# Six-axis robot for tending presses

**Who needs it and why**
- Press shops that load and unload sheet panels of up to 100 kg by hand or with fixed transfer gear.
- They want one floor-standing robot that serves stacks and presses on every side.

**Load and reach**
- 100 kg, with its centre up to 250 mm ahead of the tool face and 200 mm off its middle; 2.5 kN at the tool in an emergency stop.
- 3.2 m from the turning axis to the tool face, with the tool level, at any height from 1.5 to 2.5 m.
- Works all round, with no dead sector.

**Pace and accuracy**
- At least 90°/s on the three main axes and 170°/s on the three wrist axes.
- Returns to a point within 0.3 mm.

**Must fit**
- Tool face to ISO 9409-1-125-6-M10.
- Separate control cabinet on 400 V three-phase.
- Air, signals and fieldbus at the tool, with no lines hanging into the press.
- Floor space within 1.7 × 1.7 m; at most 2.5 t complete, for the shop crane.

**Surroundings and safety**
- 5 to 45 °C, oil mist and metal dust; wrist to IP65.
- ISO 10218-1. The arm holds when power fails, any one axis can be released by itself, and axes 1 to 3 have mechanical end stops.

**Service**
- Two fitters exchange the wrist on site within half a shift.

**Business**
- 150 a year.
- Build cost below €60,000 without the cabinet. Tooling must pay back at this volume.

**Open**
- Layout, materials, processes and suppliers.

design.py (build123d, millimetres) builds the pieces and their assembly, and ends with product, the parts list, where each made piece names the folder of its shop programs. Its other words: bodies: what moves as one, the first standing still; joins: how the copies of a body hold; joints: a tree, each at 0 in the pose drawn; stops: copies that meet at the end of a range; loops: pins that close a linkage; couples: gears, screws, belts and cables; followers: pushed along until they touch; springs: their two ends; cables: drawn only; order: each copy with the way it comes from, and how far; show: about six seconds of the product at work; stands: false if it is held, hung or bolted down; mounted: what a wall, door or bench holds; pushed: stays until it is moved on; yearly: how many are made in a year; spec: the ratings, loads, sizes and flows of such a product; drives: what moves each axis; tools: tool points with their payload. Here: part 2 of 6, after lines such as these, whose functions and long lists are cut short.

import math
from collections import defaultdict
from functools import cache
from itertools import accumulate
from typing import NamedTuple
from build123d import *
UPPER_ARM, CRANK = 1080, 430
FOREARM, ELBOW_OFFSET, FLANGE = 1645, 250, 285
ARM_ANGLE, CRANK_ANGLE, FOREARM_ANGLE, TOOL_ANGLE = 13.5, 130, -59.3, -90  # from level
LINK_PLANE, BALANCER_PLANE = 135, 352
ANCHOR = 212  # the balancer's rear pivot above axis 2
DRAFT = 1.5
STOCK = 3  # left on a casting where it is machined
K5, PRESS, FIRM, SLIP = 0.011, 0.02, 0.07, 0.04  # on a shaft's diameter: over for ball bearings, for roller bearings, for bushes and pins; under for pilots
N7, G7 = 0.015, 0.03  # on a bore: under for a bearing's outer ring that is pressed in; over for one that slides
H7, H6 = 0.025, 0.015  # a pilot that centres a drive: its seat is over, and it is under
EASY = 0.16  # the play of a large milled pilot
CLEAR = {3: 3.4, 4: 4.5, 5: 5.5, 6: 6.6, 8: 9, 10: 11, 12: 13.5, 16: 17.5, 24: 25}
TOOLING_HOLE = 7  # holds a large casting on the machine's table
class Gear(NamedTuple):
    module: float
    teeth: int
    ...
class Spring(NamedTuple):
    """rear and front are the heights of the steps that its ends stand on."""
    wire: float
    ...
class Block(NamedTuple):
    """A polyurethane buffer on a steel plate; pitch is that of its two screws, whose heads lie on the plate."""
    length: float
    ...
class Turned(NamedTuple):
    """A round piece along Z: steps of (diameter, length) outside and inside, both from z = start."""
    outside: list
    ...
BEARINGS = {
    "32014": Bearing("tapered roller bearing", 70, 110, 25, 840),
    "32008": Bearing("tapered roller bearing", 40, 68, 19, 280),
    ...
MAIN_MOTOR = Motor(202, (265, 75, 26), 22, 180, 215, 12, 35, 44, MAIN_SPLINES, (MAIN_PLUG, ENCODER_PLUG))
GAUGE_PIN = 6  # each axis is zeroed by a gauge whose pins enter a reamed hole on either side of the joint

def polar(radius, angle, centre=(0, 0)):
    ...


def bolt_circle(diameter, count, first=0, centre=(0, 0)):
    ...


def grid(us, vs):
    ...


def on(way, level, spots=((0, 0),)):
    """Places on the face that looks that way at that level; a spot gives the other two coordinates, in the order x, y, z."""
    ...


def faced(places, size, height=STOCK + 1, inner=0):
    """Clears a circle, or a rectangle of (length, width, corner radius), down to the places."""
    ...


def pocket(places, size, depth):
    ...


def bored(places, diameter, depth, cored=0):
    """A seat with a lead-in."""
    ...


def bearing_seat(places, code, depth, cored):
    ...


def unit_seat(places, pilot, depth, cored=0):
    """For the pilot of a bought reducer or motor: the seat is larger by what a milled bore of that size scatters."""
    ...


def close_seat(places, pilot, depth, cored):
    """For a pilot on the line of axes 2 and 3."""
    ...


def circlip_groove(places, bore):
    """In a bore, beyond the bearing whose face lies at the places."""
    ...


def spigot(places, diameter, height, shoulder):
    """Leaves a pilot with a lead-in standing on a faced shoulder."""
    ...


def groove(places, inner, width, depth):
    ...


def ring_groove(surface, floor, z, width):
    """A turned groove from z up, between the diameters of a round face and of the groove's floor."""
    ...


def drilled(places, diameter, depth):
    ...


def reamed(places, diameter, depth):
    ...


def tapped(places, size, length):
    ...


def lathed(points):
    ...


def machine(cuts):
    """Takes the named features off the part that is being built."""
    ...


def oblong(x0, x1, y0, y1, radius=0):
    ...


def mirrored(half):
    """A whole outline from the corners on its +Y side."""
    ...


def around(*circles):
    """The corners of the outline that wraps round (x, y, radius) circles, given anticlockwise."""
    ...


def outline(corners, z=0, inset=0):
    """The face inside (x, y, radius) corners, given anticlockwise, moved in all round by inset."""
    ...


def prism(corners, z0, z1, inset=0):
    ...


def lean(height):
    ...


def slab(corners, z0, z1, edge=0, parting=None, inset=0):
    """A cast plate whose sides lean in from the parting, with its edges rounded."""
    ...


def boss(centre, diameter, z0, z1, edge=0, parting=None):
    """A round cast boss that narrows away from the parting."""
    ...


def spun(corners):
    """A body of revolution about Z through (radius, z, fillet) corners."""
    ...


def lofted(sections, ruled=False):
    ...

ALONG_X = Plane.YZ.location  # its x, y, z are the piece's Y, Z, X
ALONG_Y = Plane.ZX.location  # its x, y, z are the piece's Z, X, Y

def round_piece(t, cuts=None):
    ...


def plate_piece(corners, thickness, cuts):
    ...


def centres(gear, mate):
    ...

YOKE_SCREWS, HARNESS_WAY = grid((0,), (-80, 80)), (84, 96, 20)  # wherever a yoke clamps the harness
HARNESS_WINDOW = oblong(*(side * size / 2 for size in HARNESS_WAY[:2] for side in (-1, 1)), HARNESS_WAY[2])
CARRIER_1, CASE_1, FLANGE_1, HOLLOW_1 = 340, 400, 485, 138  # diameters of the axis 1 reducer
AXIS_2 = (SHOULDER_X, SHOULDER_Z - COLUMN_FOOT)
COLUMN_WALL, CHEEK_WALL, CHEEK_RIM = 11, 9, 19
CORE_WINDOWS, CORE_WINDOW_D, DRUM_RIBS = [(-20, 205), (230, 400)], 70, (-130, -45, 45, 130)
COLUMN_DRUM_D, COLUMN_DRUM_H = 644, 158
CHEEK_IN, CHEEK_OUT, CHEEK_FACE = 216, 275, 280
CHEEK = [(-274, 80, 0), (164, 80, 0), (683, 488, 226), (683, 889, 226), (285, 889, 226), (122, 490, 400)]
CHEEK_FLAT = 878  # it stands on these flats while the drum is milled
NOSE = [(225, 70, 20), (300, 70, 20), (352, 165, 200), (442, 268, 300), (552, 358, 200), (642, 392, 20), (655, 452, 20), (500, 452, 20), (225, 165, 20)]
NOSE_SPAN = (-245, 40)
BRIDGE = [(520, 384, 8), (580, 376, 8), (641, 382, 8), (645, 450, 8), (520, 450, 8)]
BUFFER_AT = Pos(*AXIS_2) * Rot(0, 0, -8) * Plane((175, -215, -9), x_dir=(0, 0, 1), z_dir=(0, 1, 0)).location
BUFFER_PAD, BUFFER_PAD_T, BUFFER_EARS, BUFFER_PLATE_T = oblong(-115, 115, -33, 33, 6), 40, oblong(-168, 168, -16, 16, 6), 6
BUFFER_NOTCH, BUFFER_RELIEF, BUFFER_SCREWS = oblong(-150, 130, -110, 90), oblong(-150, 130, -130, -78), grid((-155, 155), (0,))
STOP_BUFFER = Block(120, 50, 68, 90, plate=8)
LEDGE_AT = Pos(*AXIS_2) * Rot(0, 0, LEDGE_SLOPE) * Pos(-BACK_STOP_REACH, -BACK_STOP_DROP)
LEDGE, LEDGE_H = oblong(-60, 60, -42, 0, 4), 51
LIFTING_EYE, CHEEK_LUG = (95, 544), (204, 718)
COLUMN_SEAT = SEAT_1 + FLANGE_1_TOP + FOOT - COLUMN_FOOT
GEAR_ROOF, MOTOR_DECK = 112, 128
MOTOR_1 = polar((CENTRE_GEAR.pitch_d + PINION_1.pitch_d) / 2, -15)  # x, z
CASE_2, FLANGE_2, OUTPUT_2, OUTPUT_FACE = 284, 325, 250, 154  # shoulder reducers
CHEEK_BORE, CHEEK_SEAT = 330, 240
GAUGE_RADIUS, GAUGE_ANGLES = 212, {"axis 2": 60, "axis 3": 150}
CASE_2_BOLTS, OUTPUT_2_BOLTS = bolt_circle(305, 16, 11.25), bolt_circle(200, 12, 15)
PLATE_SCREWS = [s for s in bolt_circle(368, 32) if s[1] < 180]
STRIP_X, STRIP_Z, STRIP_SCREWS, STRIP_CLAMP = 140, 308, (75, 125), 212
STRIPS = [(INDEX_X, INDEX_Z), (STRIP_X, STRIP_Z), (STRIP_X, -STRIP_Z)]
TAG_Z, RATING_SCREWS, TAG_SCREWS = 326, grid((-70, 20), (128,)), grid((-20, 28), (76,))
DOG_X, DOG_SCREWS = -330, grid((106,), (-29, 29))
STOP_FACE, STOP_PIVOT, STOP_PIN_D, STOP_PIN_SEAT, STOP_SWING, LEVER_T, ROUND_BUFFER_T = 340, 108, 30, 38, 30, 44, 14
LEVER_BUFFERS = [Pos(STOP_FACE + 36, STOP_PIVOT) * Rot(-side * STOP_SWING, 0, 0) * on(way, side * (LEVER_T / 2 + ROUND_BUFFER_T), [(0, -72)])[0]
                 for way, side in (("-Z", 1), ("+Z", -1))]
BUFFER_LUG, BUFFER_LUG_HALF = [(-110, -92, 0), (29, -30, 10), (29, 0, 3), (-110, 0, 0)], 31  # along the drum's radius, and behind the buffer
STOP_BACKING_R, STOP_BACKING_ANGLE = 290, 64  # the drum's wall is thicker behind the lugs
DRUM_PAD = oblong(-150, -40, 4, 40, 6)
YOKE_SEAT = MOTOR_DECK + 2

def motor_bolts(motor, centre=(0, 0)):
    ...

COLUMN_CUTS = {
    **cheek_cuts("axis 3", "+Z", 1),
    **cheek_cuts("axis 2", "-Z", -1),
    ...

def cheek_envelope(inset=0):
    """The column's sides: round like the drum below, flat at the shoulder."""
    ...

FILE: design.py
@cache
def column_skin():
    drum, floor = COLUMN_DRUM_D / 2, COLUMN_SEAT - STOCK
    inside = drum - COLUMN_WALL
    lining = CHEEK_IN + CHEEK_WALL
    hollow = cheek_envelope(CHEEK_WALL) & (prism(CHEEK, -330, 330, CHEEK_RIM) & prism(oblong(-400, 595, 0, 670), -330, 330))
    hollow -= [boss(AXIS_2, 446, -340, 340), prism(oblong(-400, 800, 0, 1000), -lining, lining)]
    gusset = ALONG_X * prism([(440, 128, 0), (740, CHEEK_IN + 4, 0), (440, CHEEK_IN + 4, 0)], 560, 700)
    gusset &= Pos(*AXIS_2) * lathed([(192, 100), (205, 100), (205, 230), (192, 230)]) + prism([(628, 440, 0), (642, 440, 0), (659, 655, 0), (646, 655, 0)], 100, 230)
    nose = slab(NOSE, *NOSE_SPAN, 12, parting=0) - [
        Pos(-16, 2) * prism([(225, 78, 20), (304, 78, 20), *NOSE[2:5], (630, 398, 10), (640, 436, 10), (200, 436, 0)], NOSE_SPAN[0] + 13, NOSE_SPAN[1] - 13, 5),
        ALONG_Y * lathed([(0, 60), (inside + 2, 60), (inside + 2, COLUMN_DRUM_H - 6), (0, COLUMN_DRUM_H - 6)]),
        ALONG_Y * prism(oblong(MOTOR_1[1] - 118, MOTOR_1[1] + 118, 0, MOTOR_1[0] + 125, 20), 100, 500)]
    with BuildPart() as skin:
        add(cheek_envelope() & slab(CHEEK, -330, 330))
        add([prism(oblong(-400, 800, 0, 1000), -CHEEK_IN, CHEEK_IN), prism(oblong(300, 600, CHEEK_FLAT, 900), -330, 330)], mode=Mode.SUBTRACT)
        add([nose, prism(BRIDGE, -CHEEK_IN - 20, CHEEK_IN + 20)])
        add(hollow, mode=Mode.SUBTRACT)
        add(ALONG_Y * spun([(0, floor, 0), (248, floor, 0), (256, 44, 6), (inside, 44, 8), (inside, 0, 3), (drum, 0, 3), (drum, COLUMN_DRUM_H, 4), (inside, COLUMN_DRUM_H, 0),
                            (inside, 56, 8), (250, 56, 6), (244, 62, 4), (212, 62, 8), (210, MOTOR_DECK - 2, 12), (0, MOTOR_DECK - 2, 0)]))
        add(ALONG_Y * prism(oblong(MOTOR_1[1] - 100, MOTOR_1[1] + 100, MOTOR_1[0] - 98, MOTOR_1[0] + 98, 20), 52, MOTOR_DECK + STOCK))
        add([ALONG_Y * boss(spot[::-1], 20, MOTOR_DECK - 4, YOKE_SEAT, parting=0) for spot in YOKE_SCREWS])
        add([prism(oblong(-227, 227, 50, COLUMN_DRUM_H - 6), side * CHEEK_IN, side * lining) for side in (1, -1)])
        add([prism(oblong(x - 5, x + 5, 50, GEAR_ROOF + 8), -CHEEK_IN - 4, CHEEK_IN + 4) for x in DRUM_RIBS])
        add(gusset)
        add(LEDGE_AT * Pos(0, 0, -CHEEK_IN) * prism(LEDGE, -4, LEDGE_H))
        add([BUFFER_AT * prism(BUFFER_NOTCH, 0, 60), BUFFER_AT * prism(BUFFER_RELIEF, -20, 50), BUFFER_AT * prism(BUFFER_EARS, 0, 32, -4)], mode=Mode.SUBTRACT)
        for z0, z1 in ((CHEEK_IN, CHEEK_OUT), (-CHEEK_OUT, -CHEEK_IN)):
            out = math.copysign(CHEEK_FACE + STOCK - CHEEK_OUT, z0)
            add(boss(AXIS_2, 402, z0 + out, z1 + out, parting=0))
            add(slab(around((*CHEEK_LUG, 36), (260, 705, 46)), z0, z1, parting=0))
            add(slab(around((*LIFTING_EYE, 54), (135, 495, 40)), z0 + 18, z1 - 15, 5, parting=0))
        for x, z in STRIPS:
            add(slab(oblong(x - 32, x + 32, 46, 156, 14), *sorted((z, z - math.copysign(55, z))), parting=0) - ALONG_Y * boss((0, 0), 2 * inside + 8, 0, 200))
        add(slab(oblong(-100, 52, 48, 154, 14), 290, TAG_Z, parting=0) - ALONG_Y * boss((0, 0), 2 * inside + 8, 0, 200))
        add(prism(oblong(DOG_X, -314, 80, 132), -45, 45))
        add(prism([(300, 16, 0), (430, 16, 8), (430, 122, 8), (300, 122, 0)], -140, -95))
        add([place * (Plane.XZ * prism(BUFFER_LUG, -BUFFER_LUG_HALF, BUFFER_LUG_HALF)) - ALONG_Y * boss((0, 0), 2 * inside, 0, 200) for place in LEVER_BUFFERS])
        revolve(Rot(0, -STOP_BACKING_ANGLE / 2, 0) * outline(oblong(STOP_BACKING_R, inside + 3, 47, MOTOR_DECK - 2, 3)), Axis.Y, STOP_BACKING_ANGLE)
        add(ALONG_X * boss((STOP_PIVOT, 0), 50, STOP_FACE - STOP_PIN_SEAT - 8, STOP_FACE, parting=drum))
        add(slab(DRUM_PAD, 260, 340, parting=0) & ALONG_Y * lathed([(inside + 4, 0), (drum + 5, 0), (drum + 5, 50), (inside + 4, 50)]))
    return skin.part


@cache
def column_room():
    with BuildPart() as room:
        add(ALONG_Y * spun([(0, 0, 0), (CASE_1 / 2 - STOCK, 0, 0), (CASE_1 / 2 - STOCK, GEAR_ROOF, 8), (58, GEAR_ROOF, 0), (58, 150, 0), (0, 150, 0)]))
        add(ALONG_Y * Pos(*MOTOR_1[::-1]) * spun([(0, 64, 0), (84, 64, 8), (84, GEAR_ROOF - 1, 8), (44, GEAR_ROOF - 1, 0), (44, 150, 0), (0, 150, 0)]))
        small, large, step = CASE_2 / 2 - STOCK, CHEEK_BORE / 2 - STOCK, CHEEK_SEAT + STOCK
        add(Pos(*AXIS_2) * lathed([(0, -300), (large, -300), (large, -step), (small, -step), (small, step), (large, step), (large, 300), (0, 300)]))
        extrude(outline(oblong(STRIP_X - 30, STRIP_X + 30, STRIP_CLAMP - 16, STRIP_CLAMP + 16, 12)), 315, both=True)
        add(Pos(*LIFTING_EYE) * lathed([(0, -262), (21, -262), (21, 262), (0, 262)]))
        add([Pos(*spot) * Cylinder(CORE_WINDOW_D / 2, 2 * (CHEEK_IN + CHEEK_WALL + 2), mode=Mode.PRIVATE) for spot in CORE_WINDOWS])
    return room.part


def make_column():
    with BuildPart() as column:
        add(column_skin())
        add(column_room(), mode=Mode.SUBTRACT)
        machine(COLUMN_CUTS)
    return column.part


STRIP_SIDE = [(22, 55, 5), (22, 186, 3), (32, 186, 3), (32, STRIP_CLAMP - 8, 3), (7, STRIP_CLAMP - 8, 7), (7, STRIP_CLAMP + 8, 7), (32, STRIP_CLAMP + 8, 3), (32, 236, 6)]
STRIP = [*STRIP_SIDE, *((-x, y, r) for x, y, r in reversed(STRIP_SIDE))]
INDEX_STRIP, STRIP_T = oblong(-20, 20, 55, 180, 5), 6
CLIP, CLIP_T, CLIP_SCREWS, CLIP_WAYS = oblong(-32, 32, -26, 26, 6), 22, grid((0,), (-17, 17)), grid((-15, 15), (0,))
GROMMET, MAIN_LEADS, WRIST_LEADS, TOOL_LEADS = 20, (14, 9), (11, 9), (14, 14, 11)  # a motor's leads are power, then encoder
INDEX_STRIP_CUTS = {"screw holes": pocket(on("+Z", STRIP_T, grid((0,), STRIP_SCREWS)), CLEAR[6], STRIP_T)}
STRIP_CUTS = INDEX_STRIP_CUTS | {"clamp screws": tapped(on("+Z", STRIP_T, [(x, y + STRIP_CLAMP) for x, y in CLIP_SCREWS]), 6, STRIP_T + 2)}
CLIP_CUTS = {  # a lead is laid in sideways with its plug on, and its slit grommet is pushed in after it
    "screw holes": drilled(on("+Z", CLIP_T, CLIP_SCREWS), CLEAR[6], CLIP_T + 1),
    "grommet windows": pocket(on("+Z", CLIP_T, CLIP_WAYS), (GROMMET, GROMMET, 4), CLIP_T + 0.5),
    "ways in": pocket(on("+Z", CLIP_T, grid((-29, 29), (0,))), (20, 15, 4), CLIP_T + 0.5),
}
LEAD_PITCH, YOKE_WINDOW = 17, 76
YOKE, YOKE_T, YOKE_RECESS = oblong(-52, 52, -92, 92, 12), 22, 3  # clamps the harness behind the panel, on each side of axes 1 and 2 and before the elbow
YOKE_CUTS = {
    "grommet window": pocket(on("+Z", YOKE_T), (YOKE_WINDOW, YOKE_WINDOW, 9), YOKE_T - YOKE_RECESS + 0.5),
    "way in": pocket(on("+Z", YOKE_T, [(-45, 0)]), (40, 36, 9), YOKE_T - YOKE_RECESS + 0.5),
    "room for the tube": pocket(on("-Z", 0), 118, YOKE_RECESS),
    "screw holes": drilled(on("+Z", YOKE_T, YOKE_SCREWS), CLEAR[6], YOKE_T + 1),
}
RATING_PLATE, OIL_TAG, TAG_T = oblong(-78, 28, 110, 146, 3), oblong(-28, 36, 56, 96, 3), 2
RATING_PLATE_CUTS = {"screw holes": pocket(on("+Z", TAG_T, RATING_SCREWS), CLEAR[4], TAG_T)}
OIL_TAG_CUTS = {"screw holes": pocket(on("+Z", TAG_T, TAG_SCREWS), CLEAR[4], TAG_T)}
DOG, DOG_T = mirrored([(160, 10, 5), (18, 10, 11), (18, 40, 3), (0, 40, 1)]), 40
DOG_CUTS = {"screw holes": drilled(on("-X", 0, [(z, DOG_T / 2) for _, z in DOG_SCREWS]), CLEAR[8], 19)}
LEVER_WIDTH, LEVER_DROP = 84, 138
STOP_LEVER = [(0, -94, 4), (39, -94, 11), (39, -LEVER_DROP, 4), (LEVER_WIDTH, -LEVER_DROP, 4), (LEVER_WIDTH, 22, 3), (0, 22, 3)]
STOP_LEVER_CUTS = {"pivot": reamed(on("+X", LEVER_WIDTH, [(0, LEVER_T / 2)]), STOP_PIN_D, LEVER_WIDTH + 1)}
LEVER_PLAY = 0.3  # at each end
STOP_PIN = Turned([(STOP_PIN_D + 2 * PRESS, STOP_PIN_SEAT), (STOP_PIN_D - 2 * SLIP, LEVER_WIDTH + 2 * LEVER_PLAY)], start=-STOP_PIN_SEAT)
STOP_PIN_CUTS = {"end screw": tapped(on("+Z", STOP_PIN.end), 8, 18)}


def make_stop_lever():
    return plate_piece(STOP_LEVER, LEVER_T, STOP_LEVER_CUTS)


def make_stop_pin():
    return round_piece(STOP_PIN, STOP_PIN_CUTS)


def make_cable_strip():
    return plate_piece(STRIP, STRIP_T, STRIP_CUTS)


def make_cable_block():
    return plate_piece(CLIP, CLIP_T, CLIP_CUTS)


def make_harness_yoke():
    return plate_piece(YOKE, YOKE_T, YOKE_CUTS)


def make_rating_plate():
    return plate_piece(RATING_PLATE, TAG_T, RATING_PLATE_CUTS)


def make_oil_tag():
    return plate_piece(OIL_TAG, TAG_T, OIL_TAG_CUTS)


def make_index_strip():
    return plate_piece(INDEX_STRIP, STRIP_T, INDEX_STRIP_CUTS)


def make_zone_dog():
    return plate_piece(DOG, DOG_T, DOG_CUTS)


PLATE_D, PLATE_T, PLATE_TOP, PLATE_SPIGOT = 396, 14, 45, 3
O_RING = (338, 3)
ANCHOR_SEAT = 36
ANCHOR_POSTS = [(-70, 122), (5, 128)]
PLATE_PORTS = [(50, -116), (116, 50)]
# The plate can stand 0.1 off the reducer's centre. The motor's pilot and its splines each give 0.07, so its shaft is not forced; it is turned before its screws are tightened
PLATE_PLAY = 0.16
MOTOR_PLATE_CUTS = {
    "tooling holes in the ports": drilled(on("-Z", 12, PLATE_PORTS), TOOLING_HOLE, PLATE_TOP - 8),
    "tooling holes in the rim": drilled(on("+Z", PLATE_T + 2, bolt_circle(378, 4, 28)), TOOLING_HOLE, PLATE_T + 5),
    "spigot face": faced(on("-Z", -PLATE_SPIGOT), 350, inner=270),
    "spigot": spigot(on("-Z", -PLATE_SPIGOT), CHEEK_BORE + H7 - PLATE_PLAY, PLATE_SPIGOT, PLATE_D + 10),
    "ear underside": faced(on("-Z", 0, [(0, ANCHOR + 10)]), 100),
    "O-ring groove": groove(on("-Z", 0), O_RING[0], 4.2, 2.4),
    "motor face": faced(on("+Z", PLATE_TOP), 330, inner=80),
    "ear face": faced(on("+Z", PLATE_TOP, [(0, ANCHOR - 15)]), (120, 120, 12)),
    "screw seats": pocket(on("+Z", PLATE_T + 3, PLATE_SCREWS), 20, 3),
    "motor pilot": unit_seat(on("+Z", PLATE_TOP), MAIN_MOTOR.pilot, 5, 80),
    "anchor pin seat": bored(on("+Z", PLATE_TOP, [(0, ANCHOR)]), ANCHOR_SEAT, 40),
    "ring screws": drilled(on("+Z", PLATE_T, PLATE_SCREWS), CLEAR[10], PLATE_T + 1),
    "motor screws": tapped(on("+Z", PLATE_TOP, motor_bolts(MAIN_MOTOR) + ANCHOR_POSTS), 12, 21),
    "grease ports": tapped(on("+Z", PLATE_TOP, PLATE_PORTS), 10, PLATE_TOP - 8),
}


@cache
def motor_plate_skin():
    top, rim, low = PLATE_TOP + STOCK, PLATE_D / 2, -2
    with BuildPart() as skin:
        add(spun([(45, 12, 0), (138, 12, 6), (142, low - STOCK, 0), (168, low - STOCK, 0), (169, low, 0), (rim, low, 0), (rim - 1, PLATE_T + 2, 3),
                  (163, PLATE_T + 2, 4), (160, top, 10), (47, top, 0)]))
        add(slab(around((0, ANCHOR, 36), (0, 186, 42)), low - 0.5, top - 0.5, parting=low))
    return skin.part


def make_motor_plate():
    with BuildPart() as plate:
        add(motor_plate_skin())
        machine(MOTOR_PLATE_CUTS)
    return plate.part


# ================================================================ upper arm, with its origin on axis 2
ARM_WALL = 8
LANDING_RIBS = [oblong(x - 6, x + 6, -200, -112) for x in (152, 198)]  # from side to side behind the wall that lands on the buffer
ARM_ROWS = [(0, -168, 168, -148, 128), (270, -174, 165, -148, 130), (540, -166, 150, -138, 127), (810, -141, 127, -122, 118),
            (UPPER_ARM, -105, 105, -108, 108)]  # x, underside, top, far side, near side
ARM_HUB_D, ARM_TIP_D, ARM_HALF = 352, 224, 118
CRANK_SCOOP, SCOOP_FLOOR = [(-220, -220, 0), (165, -220, 0), (205, -20, 160), (400, 48, 300), (620, 220, 0), (-220, 220, 0)], 111
# The crank's fork folds down into a notch of the arm's back. One degree past the limit it lands flat on a buffer there, and has five degrees to squeeze it
FOLD_STOP, FOLD_SEAT_T = Rot(0, 0, 41) * Pos(280, -134, 103), 18
FOLD_STOP_AT = FOLD_STOP * Rot(DRAFT - 90, 0, 0)
FOLD_NOTCH, FOLD_NOTCH_HALF, FOLD_SEAT = oblong(-80, 170, 0, 220, 18), 45, oblong(-63, 63, -FOLD_SEAT_T, 6, 3)
# The lug that meets the back stop stands on the far side; two ribs behind it lead its load across that wall
BACK_LUG_AT, BACK_LUG, BACK_LUG_FOOT, BACK_LUG_TOP = Rot(0, 0, 34), oblong(152, 277, -22, 0, 4), -128, -206
BACK_RIBS, BACK_RIB_T, BACK_RIB_END = [(172, 280), (244, 325)], 16, -150  # from axis 2, and length
BACK_PAD = oblong(100, 185, -70, 25, 20)  # inside, it joins the lug to the thick wall of the hub
ARM_KEEL = [(330, -168, 0), (400, -190, 100), (560, -185, 900), (800, -164, 10), (815, -136, 0), (540, -161, 0)]
ARM_PAD, ARM_PAD_SIDE = oblong(-48, 48, 490, 740, 47), [(480, -178, 0), (750, -156, 0), (750, -142, 0), (480, -162, 0)]  # z, x; x, y
ARM_LUG = around((918, -142, 14), (900, -122, 22))
HUB_YOKE_ANGLE, HUB_YOKE_SEAT, TIP_YOKE_SEAT = 40, 160, (1028, 120)  # with the arm right back, the harness leaves the hub straight down into the column's nose
ARM_HUB_WINDOW, ARM_TIP_WINDOW = (place * Rot(-90, 0, 0) for place in (Rot(0, 0, HUB_YOKE_ANGLE) * Pos(0, HUB_YOKE_SEAT, -50), Pos(*TIP_YOKE_SEAT)))
ELBOW_PIN_D, ELBOW_SEATS, ELBOW_SEAT_LENGTH = 70, (74, 72), 58  # the far seat is the larger, so the pin is pressed over one seat's length only
# The hub's near side runs on the crank, so both cheeks carry the arm. The reducers alone locate arm and crank along the axis: the bearing's outer ring slides in its seat.
# All seats on this line are finished in line, piece by piece, and the screws of the axis 2 reducer's case are tightened last, with the arm swung to settle it
HUB_BEARING, HUB_FLOAT = BEARINGS["6024"], 1.5
ARM_GAUGE = polar(GAUGE_RADIUS, GAUGE_ANGLES["axis 2"] - 90)  # in line with the cheek's hole when the arm stands upright
ARM_HOLDS = [(-55, 45), (-55, -45), (UPPER_ARM - 10, 84), (UPPER_ARM - 10, -84)]
ARM_CUTS = {
    "tooling holes in the hub": drilled(on("-Z", -OUTPUT_FACE + 8, ARM_HOLDS[:2]), TOOLING_HOLE, 22),
    "tooling holes, far side": drilled(on("-Z", -ARM_HALF + 5, ARM_HOLDS[2:]), TOOLING_HOLE, 18),
    "tooling holes, near side": drilled(on("+Z", ARM_HALF - 5, ARM_HOLDS[2:]), TOOLING_HOLE, 18),
    "hub face": faced(on("-Z", -OUTPUT_FACE - 4), 290, inner=160),
    "reducer seat": close_seat(on("-Z", -OUTPUT_FACE - 4), OUTPUT_2, 4, 160),
    "far elbow face": faced(on("-Z", -ARM_HALF, [(UPPER_ARM, 0)]), 136, inner=50),
    "far pin seat": bored(on("-Z", -ARM_HALF, [(UPPER_ARM, 0)]), ELBOW_SEATS[0], ELBOW_SEAT_LENGTH + 2, 62),
    "near elbow face": faced(on("+Z", ARM_HALF, [(UPPER_ARM, 0)]), 136, inner=50),
    "near pin seat": bored(on("+Z", ARM_HALF, [(UPPER_ARM, 0)]), ELBOW_SEATS[1], ELBOW_SEAT_LENGTH + 2, 62),
    "bearing face": faced(on("+Z", SCOOP_FLOOR + 1), 216, inner=160),
    "hub bearing seat": bored(on("+Z", SCOOP_FLOOR + 1), HUB_BEARING.outside + G7, HUB_BEARING.width + 1 + HUB_FLOAT, 166),
    "gauge hole": reamed(on("-Z", -151, [ARM_GAUGE]), GAUGE_PIN, 12),
    "reducer bolts": tapped(on("-Z", -OUTPUT_FACE, OUTPUT_2_BOLTS), 16, 32),
    "yoke screws": tapped([place * Pos(*s) for place in (ARM_HUB_WINDOW, ARM_TIP_WINDOW) for s in YOKE_SCREWS], 6, 10),
    "fold stop screws": tapped([FOLD_STOP_AT * Pos(*s) for s in STOP_BUFFER.screws], 8, FOLD_SEAT_T + 4),
}


def box_section(x, y0, y1, z0, z1, radii, inset=0):
    """A rounded section across X whose top and underside lean in from the parting at z = 0."""
    low, high = radii
    corners = [(y0 + lean(z0), z0, low), (y1 - lean(z0), z0, high), (y1, 0, 0), (y1 - lean(z1), z1, high), (y0 + lean(z1), z1, low), (y0, 0, 0)]
    return ALONG_X * outline(corners, x, inset)


def crank_scoop(inset=0):
    return lofted([outline(CRANK_SCOOP, SCOOP_FLOOR - inset, -inset / 2), outline(CRANK_SCOOP, SCOOP_FLOOR + 30, -30 - 1.5 * inset)], ruled=True)


def fold_notch(inset=0):
    return slab(FOLD_NOTCH, -FOLD_NOTCH_HALF - inset, FOLD_NOTCH_HALF, parting=FOLD_NOTCH_HALF, inset=-inset - lean(FOLD_NOTCH_HALF))


def back_lug():
    walls = [slab(BACK_LUG, BACK_LUG_TOP, BACK_LUG_FOOT, parting=BACK_LUG_FOOT)]
    for x, length in BACK_RIBS:
        rib = slab(oblong(x - BACK_RIB_T / 2, x + BACK_RIB_T / 2, -length, -10, 4), BACK_LUG_TOP, BACK_LUG_FOOT, parting=BACK_LUG_FOOT)
        slope = [(-length - 1, 0, 0), (-length - 1, BACK_RIB_END, 0), (-60, BACK_LUG_TOP + 1, 100), (0, BACK_LUG_TOP + 1, 0), (0, 0, 0)]
        walls.append(rib & ALONG_X * prism(slope, 0, 300))
    return [BACK_LUG_AT * wall for wall in walls]


@cache
def upper_arm_skin():
    with BuildPart() as skin:
        loft([box_section(*row, (26, 26)) for row in ARM_ROWS])
        add(boss((0, 0), ARM_HUB_D, -152, 134, 14, parting=0))
        add(boss((UPPER_ARM, 0), ARM_TIP_D, 5 - ARM_HALF, ARM_HALF - 5, 14))
        add([slab(ARM_KEEL, -8, 8), slab(ARM_LUG, -20, 20, 3), slab(ARM_PAD_SIDE, -60, 60) & ALONG_Y * prism(ARM_PAD, -200, -130)])
        add(ARM_TIP_WINDOW * prism(YOKE, -24, 0, -2))
        add(ARM_HUB_WINDOW * prism(oblong(-90, 90, -220, 220), 0, 30), mode=Mode.SUBTRACT)
        add(crank_scoop(), mode=Mode.SUBTRACT)
        add([*back_lug(), FOLD_STOP * slab(FOLD_SEAT, 0, STOP_BUFFER.width / 2, parting=0)])
        add(FOLD_STOP * fold_notch(), mode=Mode.SUBTRACT)
        add(boss((0, 0), 280, -OUTPUT_FACE - 4 - STOCK, -140, parting=0))
        add(lathed([(0, -170), (86, -170), (82, 8 - OUTPUT_FACE), (0, 8 - OUTPUT_FACE)]), mode=Mode.SUBTRACT)
        add(boss((UPPER_ARM, 0), 132, -ARM_HALF - STOCK, ARM_HALF + STOCK))
        add([boss((0, 0), 214, SCOOP_FLOOR - 4, SCOOP_FLOOR + 1 + STOCK, parting=0), boss(ARM_GAUGE, 36, -151, -144, parting=0)])
    return skin.part


@cache
def upper_arm_room():
    with BuildPart() as room:
        loft([box_section(*row, (26, 26), ARM_WALL) for row in ARM_ROWS])
        add(boss((0, 0), ARM_HUB_D - 2 * ARM_WALL, -140, 122, 8, parting=0))
        add(boss((UPPER_ARM, 0), ARM_TIP_D - 2 * ARM_WALL, -101, 101, 6))
        add([crank_scoop(ARM_WALL), boss((0, 0), 250, -170, -127, 8, parting=-170), boss((UPPER_ARM, 0), 106, -130, 130)], mode=Mode.SUBTRACT)
        add(boss((0, 0), 208, SCOOP_FLOOR - HUB_BEARING.width - 8, 130, 4, parting=130), mode=Mode.SUBTRACT)
        add(boss((0, 0), 170, 60, 130))
        add([prism(rib, -170, 130) for rib in LANDING_RIBS], mode=Mode.SUBTRACT)
        add([FOLD_STOP * Pos(0, ARM_WALL - FOLD_SEAT_T) * fold_notch(ARM_WALL), BACK_LUG_AT * prism(BACK_PAD, -170, BACK_LUG_FOOT)], mode=Mode.SUBTRACT)
        add(ARM_HUB_WINDOW * prism(oblong(-95, 95, -220, 220), -12, 30), mode=Mode.SUBTRACT)
        add([place * prism(HARNESS_WINDOW, -35, 20) for place in (ARM_HUB_WINDOW, ARM_TIP_WINDOW)])
        add(Pos(UPPER_ARM, 0) * lathed([(0, -135), (32, -135), (32, -64), (39, -57), (39, 57), (32, 64), (32, 135), (0, 135)]))
    return room.part


def make_upper_arm():
    with BuildPart() as arm:
        add(upper_arm_skin())
        add(upper_arm_room(), mode=Mode.SUBTRACT)
        machine(ARM_CUTS)
    return arm.part


# ================================================================ crank, link and counterweight, with z = 0 in the link's plane
EYE_HALF, FORK_IN, FORK_OUT, FORK_BORE = 36, 40, 73, 50
CRANK_SEAT = OUTPUT_FACE - LINK_PLANE
CRANK_SIDE = [(0, -125, 0), (215, -60, 300), (CRANK + 54, -52, 52), (CRANK + 54, 52, 52), (215, 60, 300), (0, 125, 0)]
CRANK_PLAN = [(-19, -20, 0), (20, -20, 0), (20, 152, 10), (FORK_OUT - 3, 235, 60), (FORK_OUT - 3, 500, 0), (3 - FORK_OUT, 500, 0), (3 - FORK_OUT, 325, 60), (-19, 215, 60)]  # z, x

CRANK_GAP = [(FORK_IN, 245, 18), (FORK_IN, 520, 0), (-FORK_IN, 520, 0), (-FORK_IN, 335, 40), (8, 225, 14)]
CRANK_HOLDS = grid((0,), (-28, 28)) + [(360, 0)]
CRANK_JOURNAL = SCOOP_FLOOR - HUB_BEARING.width - LINK_PLANE  # the end of the stub in the upper arm's bearing
CRANK_GAUGE_FACE = 62


def fork_cuts(centre, plane=0):
    cuts = {}
    for name, way, side in (("near", "+Z", 1), ("far", "-Z", -1)):
        face = on(way, plane + side * FORK_OUT, [centre])
        cuts |= {f"{name} fork face": faced(face, 92), f"{name} link pin seat": bored(face, FORK_BORE, FORK_OUT - FORK_IN + 1)}
    return cuts


CRANK_CUTS = {
    "tooling holes in the hub": drilled(on("-Z", -19, CRANK_HOLDS[:2]), TOOLING_HOLE, 22),
    "tooling holes in the fork": drilled(on("-Z", 3 - FORK_OUT, CRANK_HOLDS[2:]) + on("+Z", FORK_OUT - 3, CRANK_HOLDS[2:]), TOOLING_HOLE, 32),
    "hub face": faced(on("+Z", CRANK_SEAT + 4), 290, inner=150),
    "reducer seat": close_seat(on("+Z", CRANK_SEAT + 4), OUTPUT_2, 4, 150),
    "journal end": faced(on("-Z", CRANK_JOURNAL), 144, inner=80),
    "journal": spigot(on("-Z", CRANK_JOURNAL), HUB_BEARING.bore + PRESS, HUB_BEARING.width, 164),
    "gauge hole": reamed(on("+Z", CRANK_GAUGE_FACE, [(GAUGE_RADIUS, 0)]), GAUGE_PIN, 12),
    **fork_cuts((CRANK, 0)),
    "reducer bolts": tapped(on("+Z", CRANK_SEAT, OUTPUT_2_BOLTS), 16, 43),
}


@cache
def crank_skin():
    with BuildPart() as skin:
        add(slab(CRANK_SIDE, -80, 80) & ALONG_Y * prism(CRANK_PLAN, -150, 150))
        add(boss((0, 0), 280, -19, CRANK_SEAT + 4 + STOCK, 4, parting=0))
        add(spun([(0, 0, 0), (78, 0, 5), (81, 40, 0), (0, 40, 0)]), mode=Mode.SUBTRACT)
        add(boss((CRANK, 0), 86, -FORK_OUT - STOCK, FORK_OUT + STOCK))
        add(spun([(46, CRANK_JOURNAL - STOCK, 0), (66, CRANK_JOURNAL - STOCK, 0), (67.5, -18, 0), (44, -18, 0)]))
        add(boss((GAUGE_RADIUS, 0), 26, 40, CRANK_GAUGE_FACE, parting=0))
    return skin.part


def crank_room():
    return ALONG_Y * prism(CRANK_GAP, -75, 75)


def make_crank():
    with BuildPart() as crank:
        add(crank_skin())
        add(crank_room(), mode=Mode.SUBTRACT)
        machine(CRANK_CUTS)
    return crank.part


LINK_HALF, LINK_SHANK, LINK_WALL = 64, 24, 11
LINK_SIDE = [(0, -44, 10), (80, -44, 80), (155, -8, 150), (250, 13, 300), (480, 5, 900), (850, -22, 600), (UPPER_ARM, -46, 10), (UPPER_ARM, 42, 10),
             (764, 100, 900), (448, 167, 120), (339, 152, 200), (163, 93, 400), (65, 46, 60), (0, 44, 10)]
LINK_BODY = [(205, -50, 0), (800, -50, 0), (1060, 60, 0), (1060, 200, 0), (60, 200, 0), (60, 62, 0)]  # where the link has its full width
LINK_CHANNEL = [(255, -60, 0), (785, -60, 0), (815, -2, 20), (972, 48, 6), (760, 88, 100), (447, 155, 100), (341, 140, 150), (168, 83, 100), (108, 53, 6)]
LINK_RELIEF = [(70, -50, 0), (200, -50, 0), (200, 0, 0), (128, 0, 30)]  # on the far side, it clears the crank's fork at full stretch
WEIGHT_BOLTS = [(530, 34), (590, 30), (650, 26), (710, 22)]
# The buffer lands on the upper arm's hub one degree past the stretched limit, and has two degrees to be squeezed.
LINK_BUFFER, LINK_BUFFER_Y = Block(156, 30, 35, 100), 3
LINK_BUFFER_AT = on("-Y", LINK_BUFFER_Y, [(345, -48)])[0]
LINK_EYES = [(0, 0), (UPPER_ARM, 0)]
LINK_HOLDS = [(72, -15), (1000, -15), (450, 120)]


def eye_cuts(name, way, side):
    face = on(way, side * EYE_HALF, LINK_EYES)
    return {f"{name} eye faces": faced(face, 110, inner=40), f"{name} bearing seats": bearing_seat(face, "32008", 27, 54)}


LINK_CUTS = {
    "tooling holes in the shanks": drilled(on("+Z", LINK_SHANK, LINK_HOLDS[:2]), TOOLING_HOLE, 2 * LINK_SHANK + 1),
    "tooling holes in the webs": drilled(on("+Z", LINK_HALF, LINK_HOLDS[2:]) + on("-Z", -LINK_HALF, LINK_HOLDS[2:]), TOOLING_HOLE, LINK_WALL + 1),
    **eye_cuts("near", "+Z", 1),
    **eye_cuts("far", "-Z", -1),
    "counterweight seat": faced(on("-Z", -LINK_HALF - 2, [(620, 30)]), (270, 90, 12)),
    "counterweight bolts": tapped(on("-Z", -LINK_HALF - 2, WEIGHT_BOLTS), 16, 33),
    "buffer screws": tapped([LINK_BUFFER_AT * Pos(*s) for s in LINK_BUFFER.screws], 8, 18),
}


@cache
def link_skin():
    with BuildPart() as skin:
        add(slab(LINK_SIDE, -LINK_HALF, LINK_HALF, 6))
        for side in (1, -1):
            waist = lofted([outline(LINK_BODY, side * LINK_SHANK), outline(LINK_BODY, side * (LINK_HALF + 2), 14)], ruled=True)
            add(prism(oblong(-60, 1140, -70, 190), side * LINK_SHANK, side * (LINK_HALF + 2)) - waist, mode=Mode.SUBTRACT)
        add(slab(LINK_RELIEF, -LINK_HALF - 2, -15, parting=-LINK_HALF - 2), mode=Mode.SUBTRACT)
        add([boss(eye, 100, -EYE_HALF - STOCK, EYE_HALF + STOCK) for eye in LINK_EYES])
        add(slab(around((*WEIGHT_BOLTS[0], 25), (*WEIGHT_BOLTS[-1], 25)), -LINK_HALF - 2 - STOCK, 4 - LINK_HALF, parting=0))
    return skin.part


@cache
def link_room():
    inside = LINK_HALF - LINK_WALL
    with BuildPart() as room:
        extrude(outline(LINK_CHANNEL), inside, both=True)
        add(prism(around((*WEIGHT_BOLTS[0], 24), (*WEIGHT_BOLTS[-1], 24)), -LINK_HALF, -38), mode=Mode.SUBTRACT)
        add(prism(oblong(270, 420, -70, 32, 8), -LINK_HALF, -36), mode=Mode.SUBTRACT)
        add([Pos(*eye) * lathed([(0, -50), (29, -50), (29, 50), (0, 50)]) for eye in LINK_EYES])
    return room.part


def link_pad():
    return prism(oblong(272, 418, LINK_BUFFER_Y, 25), -59, -37)


def make_link():
    with BuildPart() as link:
        add([link_skin(), link_pad()])
        add(link_room(), mode=Mode.SUBTRACT)
        machine(LINK_CUTS)
    return link.part


WEIGHT_HALF, WEIGHT_WALL, WEIGHT_TONGUE = 214, 30, 40  # cored from the saddle to cast sound
WEIGHT_SIDE = [(505, 68, 14), (619, 83, 30), (761, 54, 14), (763, 215, 40), (706, 372, 40), (678, 399, 14), (483, 311, 24), (455, 244, 60), (448, 162, 20)]
WEIGHT_TAIL = [(172, 104, 6), (338, 160, 200), (480, 180, 6), (480, 300, 6), (172, 124, 6)]
WEIGHT_SADDLE = [(400, -40, 0), (800, -40, 0), (800, 100, 0), (448, 173, 100), (400, 167, 0)]
WEIGHT_UNDER, WEIGHT_BEVEL = [(480, 0, 0), (800, 0, 0), (800, 46, 0), (619, 83, 30), (480, 65, 0)], (70, 22)  # the near end's lower edge clears the balancer at full stretch
WEIGHT_CUTS = {
    "end of the tongue": faced(on("-Y", -10, [(620, -LINK_HALF - 2 - WEIGHT_TONGUE / 2)]), (270, 60, 12), 3),
    "seat of the tongue": pocket(on("-Y", -12, [(620, -LINK_HALF - 2 + 15)]), (290, 30, 11), 68),
    "bolt seat": pocket(on("-Y", -12, [(620, -LINK_HALF - 2 - WEIGHT_TONGUE - 15)]), (290, 30, 11), 62),
    "bolt holes": drilled(on("-Z", -LINK_HALF - 2 - WEIGHT_TONGUE, WEIGHT_BOLTS), CLEAR[16], WEIGHT_TONGUE + 1),
    "lifting thread": tapped(on("+X", 763, [(195, 0)]), 16, 20),
}


@cache
def counterweight_skin():
    with BuildPart() as skin:
        add(slab(WEIGHT_SIDE, -WEIGHT_HALF, WEIGHT_HALF, 7))
        add(prism(WEIGHT_SADDLE, -LINK_HALF - 6, LINK_HALF + 6), mode=Mode.SUBTRACT)
        add(lofted([outline(WEIGHT_UNDER, WEIGHT_HALF - WEIGHT_BEVEL[0]), outline(WEIGHT_UNDER, WEIGHT_HALF + 1, -WEIGHT_BEVEL[1])], ruled=True), mode=Mode.SUBTRACT)
        add(slab(WEIGHT_TAIL, -28, 28, 4))
        add(prism(oblong(495, 745, -10 - STOCK, 100, 15), -LINK_HALF - 2 - WEIGHT_TONGUE - STOCK, -LINK_HALF - 6))
        add(prism(oblong(500, 740, -5, 54, 12), -LINK_HALF - 8, -LINK_HALF - 2 + STOCK))
    return skin.part


@cache
def counterweight_room():
    with BuildPart() as room:
        add(slab([(528, 110, 30), (722, 104, 30), (724, 210, 60), (668, 352, 30), (512, 282, 30), (487, 172, 30)], WEIGHT_WALL - WEIGHT_HALF, WEIGHT_HALF - WEIGHT_WALL, 20))
    return room.part


def make_counterweight():
    with BuildPart() as weight:
        add(counterweight_skin())
        add(counterweight_room(), mode=Mode.SUBTRACT)
        machine(WEIGHT_CUTS)
    return weight.part


CONE_FACE = EYE_HALF - 8  # the outer faces of the link's bearings
CAP_SOCKET, CAP_RELIEF = 20, 0.5  # the pin's shoulder stands back inside the cone, clear of the cap's nose
LINK_PIN = Turned([(36 - SLIP, CAP_SOCKET + CAP_RELIEF), (40 + PRESS, 2 * CONE_FACE - CAP_RELIEF), (FORK_BORE + FIRM, FORK_OUT - CONE_FACE), (60, 4)],
                  [(0, 113), (22, 12)], -CONE_FACE - CAP_SOCKET)
NIPPLE_SEAT = LINK_PIN.end - 12
LINK_PIN_CUTS = {
    "cap screw": tapped(on("-Z", LINK_PIN.start), 12, 26),
    "nipple": tapped(on("+Z", NIPPLE_SEAT), 8, 10),
    "grease way": drilled(on("+Z", NIPPLE_SEAT), 6, NIPPLE_SEAT + 2),
    "grease outlet": drilled(on("+X", 20 + PRESS), 4, 20),
}
# The cap bottoms on the pin, so its screw doesn't load the bearings; its nose is faced to suit at assembly, which sets their preload.
PIN_CAP = Turned([(60, 4), (FORK_BORE - SLIP, FORK_OUT - CONE_FACE)], [(20, 13), (CLEAR[12], 16), (36, CAP_SOCKET)], start=-FORK_OUT - 4)


def make_link_pin():
    return round_piece(LINK_PIN, LINK_PIN_CUTS)


def make_pin_cap():
    return round_piece(PIN_CAP)


# ================================================================ elbow
EAR_IN, EAR_OUT, ELBOW_BEARING = 122, 170, 140  # the last is the bearing's inner face
ELBOW_CONE = ELBOW_BEARING + BEARINGS["32014"].width
SLEEVE_END, LOCKNUT = 212, (60, 2, 80, 11)  # KMK12: thread, pitch, outside, width
PIVOT_HALF = BEARINGS["22206"].width / 2
JOURNAL = BALANCER_PLANE - PIVOT_HALF
ELBOW_PIN = Turned([(ELBOW_PIN_D + PRESS, ELBOW_CONE - ELBOW_BEARING), (80, ELBOW_BEARING - ARM_HALF), (ELBOW_SEATS[0] + FIRM, ELBOW_SEAT_LENGTH),
                    (ELBOW_SEATS[1] + FIRM, 2 * ARM_HALF - ELBOW_SEAT_LENGTH - 1), (ELBOW_PIN_D + PRESS, ELBOW_CONE - ARM_HALF + 1), (ELBOW_PIN_D - SLIP, 204 - ELBOW_CONE),
                    (LOCKNUT[0], 24), (55, JOURNAL - 248), (38, 20), (30 + K5, 2 * PIVOT_HALF)], start=-ELBOW_CONE, edge=1)
ELBOW_THREAD = (228, 209)
ELBOW_PIN_CUTS = {"end screw": tapped(on("+Z", ELBOW_PIN.end), 8, 18)}
ELBOW_SLEEVE = Turned([(80, SLEEVE_END - ELBOW_CONE)], [(ELBOW_PIN_D, SLEEVE_END - ELBOW_CONE)])
# The cones back on the pin's collar and on the spacer. The cups have room behind them, and cover and cap push them in:
# the cap's spigot is faced to suit, which sets the preload from outside with the pin in place.
CUP_FLOOR = ELBOW_BEARING - 1
ELBOW_SPACER = Turned([(80, ELBOW_BEARING - ARM_HALF)], [(ELBOW_PIN_D + 0.1, ELBOW_BEARING - ARM_HALF)])
COVER_SCREWS = bolt_circle(164, 10, 18)
ELBOW_COVER = Turned([(110 - EASY, EAR_OUT - ELBOW_CONE), (188, 8), (136, 8)], [(102, 7), (100, 10), (86, 4)], start=ELBOW_CONE - EAR_OUT, edge=1)
ELBOW_CAP = ELBOW_COVER._replace(inside=[(102, 13), (0, 8)])
ELBOW_COVER_CUTS = {"screw holes": drilled(on("+Z", 8, COVER_SCREWS), CLEAR[8], 9)}


def make_elbow_pin():
    return round_piece(ELBOW_PIN, ELBOW_PIN_CUTS)


def make_elbow_sleeve():
    return round_piece(ELBOW_SLEEVE)


def make_elbow_spacer():
    return round_piece(ELBOW_SPACER)


def make_elbow_cover():
    return round_piece(ELBOW_COVER, ELBOW_COVER_CUTS)


def make_elbow_cap():
    return round_piece(ELBOW_CAP, ELBOW_COVER_CUTS)


# ================================================================ balancer, with its origin on the rear pivot
BALANCER_REACH = polar(UPPER_ARM, ARM_ANGLE, (0, -ANCHOR))
BALANCER_LENGTH = math.hypot(*BALANCER_REACH)
HOUSING_SECTION, HOUSING_WALL, HOUSING_FROM, HOUSING_TO = oblong(-116, 116, -54, 54, 54), 4, 222, 968
ROD_D, ROD_LENGTH, ROD_SOCKET = 25, 560, 20
ROD_SPOTS, TIE_SPOTS = grid((-60, 60), (0,)), grid((0,), (-33, 33))
END_FACE, SEAT_FROM, SEAT_T, TIE_ROD = 238, 780, 20, 606
# One spring stands inside the other, wound the other way, with a greased sleeve between them that guides both; what stands clear of it is too short to buckle.
# From upright to full reach they are squeezed by 140 to 390 mm: 3.2 to 8.8 kN in all, and 270 to 765 MPa in peened and preset chrome-silicon wire
PISTON_STEP, BUSH_FLANGE, SPRING_PILOT = 12, 8, 53
SPRINGS = {"Balancer spring": Spring(10, 96, 21, 670, "right"), "Inner spring": Spring(7, 68, 28, 645, "left", PISTON_STEP, BUSH_FLANGE)}
GUIDE_D, GUIDE_BORE, GUIDE_LENGTH, GUIDE_FLANGE, PISTON_D = 75, 70, 235, 3, 96  # the outer spring clamps the flange to the piston; the end stays off the bush with the arm on its buffer
SPRING_GUIDE = Turned([(PISTON_D, GUIDE_FLANGE), (GUIDE_D, GUIDE_LENGTH)], [(GUIDE_BORE, GUIDE_FLANGE + GUIDE_LENGTH)], start=-GUIDE_FLANGE)
# With the arm upright, two jack screws are run in against the pistons and take the springs' force: so locked, the balancer goes on and off its pins unloaded
JACK_SCREWS, JACK_LENGTH = grid((-90, 90), (0,)), 30
PISTON = Turned([(PISTON_D, 10 - GUIDE_FLANGE), (GUIDE_BORE - EASY, GUIDE_FLANGE + PISTON_STEP), (SPRING_PILOT, 20)], [(20, 13), (CLEAR[12], 17), (ROD_D, 12)], start=-30, edge=1)
CROSSHEAD_HALF = 55
ROD_FROM = BALANCER_LENGTH - CROSSHEAD_HALF + ROD_SOCKET - ROD_LENGTH
SPRING_FROM = ROD_FROM - 20
HOUSING_SCREWS = grid((230,), (-45, 45))
HOUSING_CUTS = {
    "slot for the elbow pin": pocket(on("-Z", -54, [(HOUSING_TO - 50, 0)]), (180, 64, 32), HOUSING_WALL + 1),
    "screw holes": drilled(on("+Z", 54, HOUSING_SCREWS), CLEAR[6], HOUSING_WALL + 1),
    "holes for the nipples": drilled(on("-Z", -54, [(SEAT_FROM + SEAT_T / 2, y) for y, _ in ROD_SPOTS]), 18, HOUSING_WALL + 2),
}
ROD = Turned([(ROD_D, ROD_LENGTH)], edge=0)
ROD_CUTS = {"end screws": tapped(on("+Z", ROD_LENGTH) + on("-Z", 0), 12, 28)}
# Pressing a bush in closes its bore by BUSH_CLOSURE, so it is turned that much larger and keeps ROD_PLAY. Each has a grease groove, fed from a nipple on the housing's far side.
# The rods have play in the crosshead's sockets, and their screws are tightened with the bushes run up close, which sets them to the bushes' pitch
ROD_PLAY, BUSH_CLOSURE, SOCKET_PLAY, BUSH_SEAT, GREASE_WAY = 0.08, 0.06, 0.3, 34, 4
BUSH_BORE = ROD_D + ROD_PLAY + BUSH_CLOSURE
ROD_BUSH = Turned([(SPRING_PILOT, 10), (GUIDE_D, BUSH_FLANGE), (BUSH_SEAT + FIRM, SEAT_T)], [(BUSH_BORE, 10 + BUSH_FLANGE + SEAT_T)], start=-10 - BUSH_FLANGE)
ROD_BUSH_CUTS = {
    "outer grease groove": ring_groove(BUSH_SEAT, BUSH_SEAT - 1.6, (SEAT_T - GREASE_WAY) / 2, GREASE_WAY),
    "inner grease groove": ring_groove(ROD_D, ROD_D + 1.8, (SEAT_T - GREASE_WAY) / 2, GREASE_WAY),
    "grease hole": drilled(on("-Y", -BUSH_SEAT / 2, [(0, SEAT_T / 2)]), 3, 6),
}
SPRING_SEAT = oblong(-111.2, 111.2, -49.2, 49.2, 49.2)
SEAT_NIPPLES = on("-Y", SPRING_SEAT[0][1], [(x, SEAT_T / 2) for x, _ in ROD_SPOTS])
SPRING_SEAT_CUTS = {
    "bush seats": bored(on("-Z", 0, ROD_SPOTS), BUSH_SEAT, SEAT_T + 1, 30),
    "grease nipples": tapped(SEAT_NIPPLES, 8, 10),
    "grease ways": drilled(SEAT_NIPPLES, GREASE_WAY, 34),
    "tie rod holes": drilled(on("-Z", 0, TIE_SPOTS), CLEAR[16], SEAT_T + 1),
}
BALANCER_EYE_CUTS = {
    "tooling holes": drilled(on("+Z", 19, [(66, 0), (160, -42), (160, 42)]), TOOLING_HOLE, 39),
    "end face": faced(on("+X", END_FACE), (240, 116, 12)),
    "eye face": faced(on("+Z", 22), 100, inner=40),
    "bearing seat": bearing_seat(on("+Z", 22), "22206", 22 + PIVOT_HALF, 50),
    "circlip groove": circlip_groove(on("+Z", PIVOT_HALF), 62),
    "housing pad": faced(on("+Z", 50, [(HOUSING_SCREWS[0][0], 0)]), (44, 130, 11)),
    "tie rods": tapped(on("+X", END_FACE, TIE_SPOTS), 16, 30),
    "jack screws": tapped(on("+X", END_FACE, JACK_SCREWS), 12, 24),
    "housing screws": tapped(on("+Z", 50, HOUSING_SCREWS), 6, 11),
}
CROSSHEAD_CUTS = {
    "cap face": faced(on("+Z", 28), 80),
    "bearing seat": bearing_seat(on("+Z", 28), "22206", 28 + PIVOT_HALF, 54),
    "rear boss faces": faced(on("-X", -CROSSHEAD_HALF, ROD_SPOTS), 56),
    "rod sockets": bored(on("-X", -CROSSHEAD_HALF, ROD_SPOTS), ROD_D + SOCKET_PLAY, ROD_SOCKET),
    "front boss faces": faced(on("+X", CROSSHEAD_HALF, ROD_SPOTS), 56),
    "counterbores": pocket(on("+X", CROSSHEAD_HALF, ROD_SPOTS), 30, 24),
    "screw holes": drilled(on("+X", CROSSHEAD_HALF - 24, ROD_SPOTS), CLEAR[12], 67),
}
CROSSHEAD_CAP = Turned([(62 + FIRM, 28 - PIVOT_HALF), (68, 4)], [(54, 27 - PIVOT_HALF), (0, 5)], start=PIVOT_HALF)
END_WASHER = Turned([(38, 5)], [(CLEAR[8], 5)])
MOTOR_FACE = CHEEK_FACE + PLATE_TOP
ANCHOR_PLATE_Z, ANCHOR_PLATE_T = 380, 12
ANCHOR_GAP = ANCHOR_PLATE_Z - BALANCER_PLANE - PIVOT_HALF
ANCHOR_PIN = Turned([(ANCHOR_SEAT + FIRM, 38), (40, JOURNAL - MOTOR_FACE), (30 + K5, 2 * PIVOT_HALF), (30 - SLIP, ANCHOR_GAP + ANCHOR_PLATE_T)], start=MOTOR_FACE - 38)
ANCHOR_SPACER = Turned([(38, ANCHOR_GAP)], [(30, ANCHOR_GAP)], start=BALANCER_PLANE + PIVOT_HALF)
ANCHOR_POST = Turned([(30, ANCHOR_PLATE_Z - MOTOR_FACE)], [(CLEAR[12], ANCHOR_PLATE_Z - MOTOR_FACE)])
ANCHOR_PLATE = around((*ANCHOR_POSTS[0], 17), (60, 126, 20), (0, ANCHOR, 34))
ANCHOR_PLATE_CUTS = {
    "screw holes": pocket(on("+Z", ANCHOR_PLATE_T, ANCHOR_POSTS), CLEAR[12], ANCHOR_PLATE_T),
    "pin seat": bored(on("+Z", ANCHOR_PLATE_T, [(0, ANCHOR)]), 30, ANCHOR_PLATE_T + 1, 27),
}


def make_balancer_housing():
    with BuildPart() as housing:
        extrude(ALONG_X * outline(HOUSING_SECTION, HOUSING_FROM), HOUSING_TO - HOUSING_FROM, dir=(1, 0, 0))
        extrude(ALONG_X * outline(HOUSING_SECTION, HOUSING_FROM, HOUSING_WALL), HOUSING_TO - HOUSING_FROM, dir=(1, 0, 0), mode=Mode.SUBTRACT)
        machine(HOUSING_CUTS)
    return housing.part


@cache
def balancer_eye_skin():
    with BuildPart() as skin:
        add(slab(mirrored([(215, 72, 6), (170, 72, 40), (50, 36, 60), (0, 36, 6)]), -19, 19, 4))
        add(boss((0, 0), 92, -22, 22 + STOCK, 3, parting=0))
        add(slab(oblong(184, 226, -70, 70, 8), -42, 42, 5))
        add(ALONG_X * prism(HOUSING_SECTION, 200, 260, HOUSING_WALL + 1.5) & slab(oblong(HOUSING_FROM - 4, END_FACE + STOCK, -130, 130), -60, 60))
        add(slab(oblong(HOUSING_FROM - 3, END_FACE + 2, -58, 58, 4), 20, 50 + STOCK, parting=0))
        add(lathed([(0, -30), (28, -30), (27, 0), (28, 30), (0, 30)]), mode=Mode.SUBTRACT)
    return skin.part


def make_balancer_eye():
    with BuildPart() as eye:
        add(balancer_eye_skin())
        machine(BALANCER_EYE_CUTS)
    return eye.part


@cache
def crosshead_skin():
    end = CROSSHEAD_HALF + STOCK
    with BuildPart() as skin:
        add(slab(oblong(-44, 44, -60, 60, 10), -21, 21, 4))
        add([ALONG_X * Pos(*spot) * spun([(0, -end, 0), (24, 1 - end, 3), (24, end - 1, 3), (0, end, 0)]) for spot in ROD_SPOTS])
        add(boss((0, 0), 78, -26, 28 + STOCK, parting=0))
        add(lathed([(0, -35), (29, -35), (28, 0), (29, 35), (0, 35)]), mode=Mode.SUBTRACT)
    return skin.part


def make_crosshead():
    with BuildPart() as head:
        add(crosshead_skin())
        machine(CROSSHEAD_CUTS)
    return head.part


def make_spring_seat():
    return plate_piece(SPRING_SEAT, SEAT_T, SPRING_SEAT_CUTS)


def fitted(s):
    return round(SEAT_FROM - s.front - SPRING_FROM - s.rear, 2)


def coil_spring(s):
    """The room that it fills as fitted."""
    return round_piece(Turned([(s.outside, fitted(s))], [(s.outside - 2 * s.wire, fitted(s))], edge=0))


def make_spring_guide():
    return round_piece(SPRING_GUIDE)


def make_balancer_spring():
    return coil_spring(SPRINGS["Balancer spring"])


def make_inner_spring():
    return coil_spring(SPRINGS["Inner spring"])


def make_balancer_rod():
    return round_piece(ROD, ROD_CUTS)


def make_piston():
    return round_piece(PISTON)


def make_rod_bush():
    return round_piece(ROD_BUSH, ROD_BUSH_CUTS)


def make_crosshead_cap():
    return round_piece(CROSSHEAD_CAP)


def make_end_washer():
    return round_piece(END_WASHER)


def make_anchor_pin():
    return round_piece(ANCHOR_PIN)


def make_anchor_spacer():
    return round_piece(ANCHOR_SPACER)


def make_anchor_post():
    return round_piece(ANCHOR_POST)


def make_anchor_plate():
    return plate_piece(ANCHOR_PLATE, ANCHOR_PLATE_T, ANCHOR_PLATE_CUTS)


# ================================================================ forearm, with X on axis 4 and x = 0 over the elbow
ELBOW = (0, -ELBOW_OFFSET)
TAIL = polar(CRANK, CRANK_ANGLE - FOREARM_ANGLE, ELBOW)
FOREARM_WALL = 10
FOREARM_ROWS = [(85, -134, 106, 82, 16, 14), (200, -119, 144, 83, 16, 14), (330, -101, 153, 83, 16, 14), (500, -78, 132, 82, 18, 14), (700, -72, 110, 80, 24, 14),
                (900, -71, 88, 77, 42, 18), (1100, -69, 70, 72, 58, 45), (1303, -66, 66, 66, 60, 60)]  # x, underside, top, half width, lower and upper corner radius
WRIST_FLANGE_D, WRIST_FLANGE_T, WRIST_FLANGE = 228, 18, FOREARM - 329
CASE_4_BOLTS, CASE_4_DOWELS = bolt_circle(204, 16, 11.25), bolt_circle(204, 2)
# Motors 4 and 5 are geared down 2.5 to 1 through idlers: their teeth run at 8 m/s in NLGI 00 grease and their long shafts at 1,270 rpm.
# A lip seal stands behind each of the three bearings that lead out of the case, and a vent lets it breathe
WRIST_PINION, WRIST_GEAR, SMALL_IDLER, LARGE_IDLER = Gear(2, 24, 22), Gear(2, 60, 20), Gear(2, 26, 20), Gear(2, 68, 20)
SMALL_IDLER_Z = -centres(WRIST_GEAR, SMALL_IDLER)
LARGE_IDLER_Z = SMALL_IDLER_Z - centres(SMALL_IDLER, LARGE_IDLER)
MOTOR_ZS = [0, SMALL_IDLER_Z - centres(SMALL_IDLER, WRIST_PINION), LARGE_IDLER_Z - centres(LARGE_IDLER, WRIST_PINION)]  # the motors of axes 6, 5 and 4
STUD_SPOTS, STUD_SEAT, STUD_DEPTH = grid((0,), (SMALL_IDLER_Z, LARGE_IDLER_Z)), 24, 14
CASE_FACE, CASE_PADS, CASE_FLOOR, CASE_FRONT = -36, 22, 78, 92
GEAR_CASE, GEAR_ROOM = oblong(-96, 98, -358, 86, 22), oblong(-74, 74, -345, 74, 42)  # y, z
CASE_LIP, CASE_BAY = oblong(-124, -90, -348, -172, 8), [(-82, 30, 12), (40, 30, 12), (40, 84, 12), (-82, 112, 12)]  # y, z
LID, LID_T = oblong(-95, 97, -357, 84, 22), 20
LID_SCREWS, LID_DOWELS, LID_DOWEL_SEAT = grid((-85, 85), (-335, -202, -68, 62)), [(-85, 20), (85, -290)], 12
NEAR_WALL = [(-380, -290, 0), (-230, -335, 0), (0, -340, 0), (92, -290, 20), (104, -131, 0), (130, 104, 0), (-30, 90, 8), (-36, 5, 70), (-137, -114, 300), (-254, -209, 300)]
NEAR_WALL_LEAN = [(-380, EAR_IN + 2, 0), (-136, EAR_IN + 2, 0), (-92, 94, 40), (0, 92, 0), (110, 68, 0), (110, 92, 0), (-140, 158, 200), (-380, 152, 0)]  # y, z
HAUNCH = [(-134, 60, 0), (-70, 60, 0), (-70, 80, 0), (80, 80, 0), (20, 100, 0), (-134, 130, 0)]  # y, z: it leads the tail's moment from the near wall into the gear case
FAR_WALL = [(-95, -250, 8), (95, -250, 8), (104, -80, 8), (-28, -80, 8)]
TAIL_PLATE = around((*ELBOW, 106), (*TAIL, 54))
TAIL_POCKET = [(-352, -264, 10), (-252, -340, 10), (-60, -336, 10), (-60, -185, 10)]
TAIL_RISE = [(EAR_IN, 130, 0), (EAR_IN, -262, 20), (LINK_PLANE - FORK_OUT + 3, -335, 30), (LINK_PLANE - FORK_OUT + 3, -500, 0), (LINK_PLANE + FORK_OUT - 3, -500, 0),
             (LINK_PLANE + FORK_OUT - 3, -270, 200), (EAR_OUT - 4, -95, 100), (EAR_OUT - 4, 130, 0)]  # z, x
TAIL_RELIEF = [(-430, -440, 0), (-230, -440, 0), (-230, -268, 0), (-271, -268, 0), (-430, -385, 0)]  # keeps the fork's far lug off the upper arm at full stretch
TAIL_DIP = [(EAR_OUT, -232, 0), (LINK_PLANE - 20, -325, 20), (LINK_PLANE - 20, -360, 0), (EAR_OUT, -360, 0)]  # z, x: the pocket's floor follows the plate
HOSE_PADS = [(486, 143), (1195, 84)]  # x, and y of the face
HOSE_RIB = [(0, 860, 0), (44, 1301, 0), (-44, 1301, 0)]  # z, x
FOREARM_LUGS, FLANGE_LUG, LUG_HALF = [(235, -125), (333, -112)], (WRIST_FLANGE - 11, 123), 15
CASE_TOP, HATCH_SCREWS, JUNCTION_SCREWS = 102, grid((0, 70), (-300, -160)), grid((-12, 76), (-15,))
BAR_SCREWS, BAR_PAD = [(-290, -248), (-250, -236)], 78
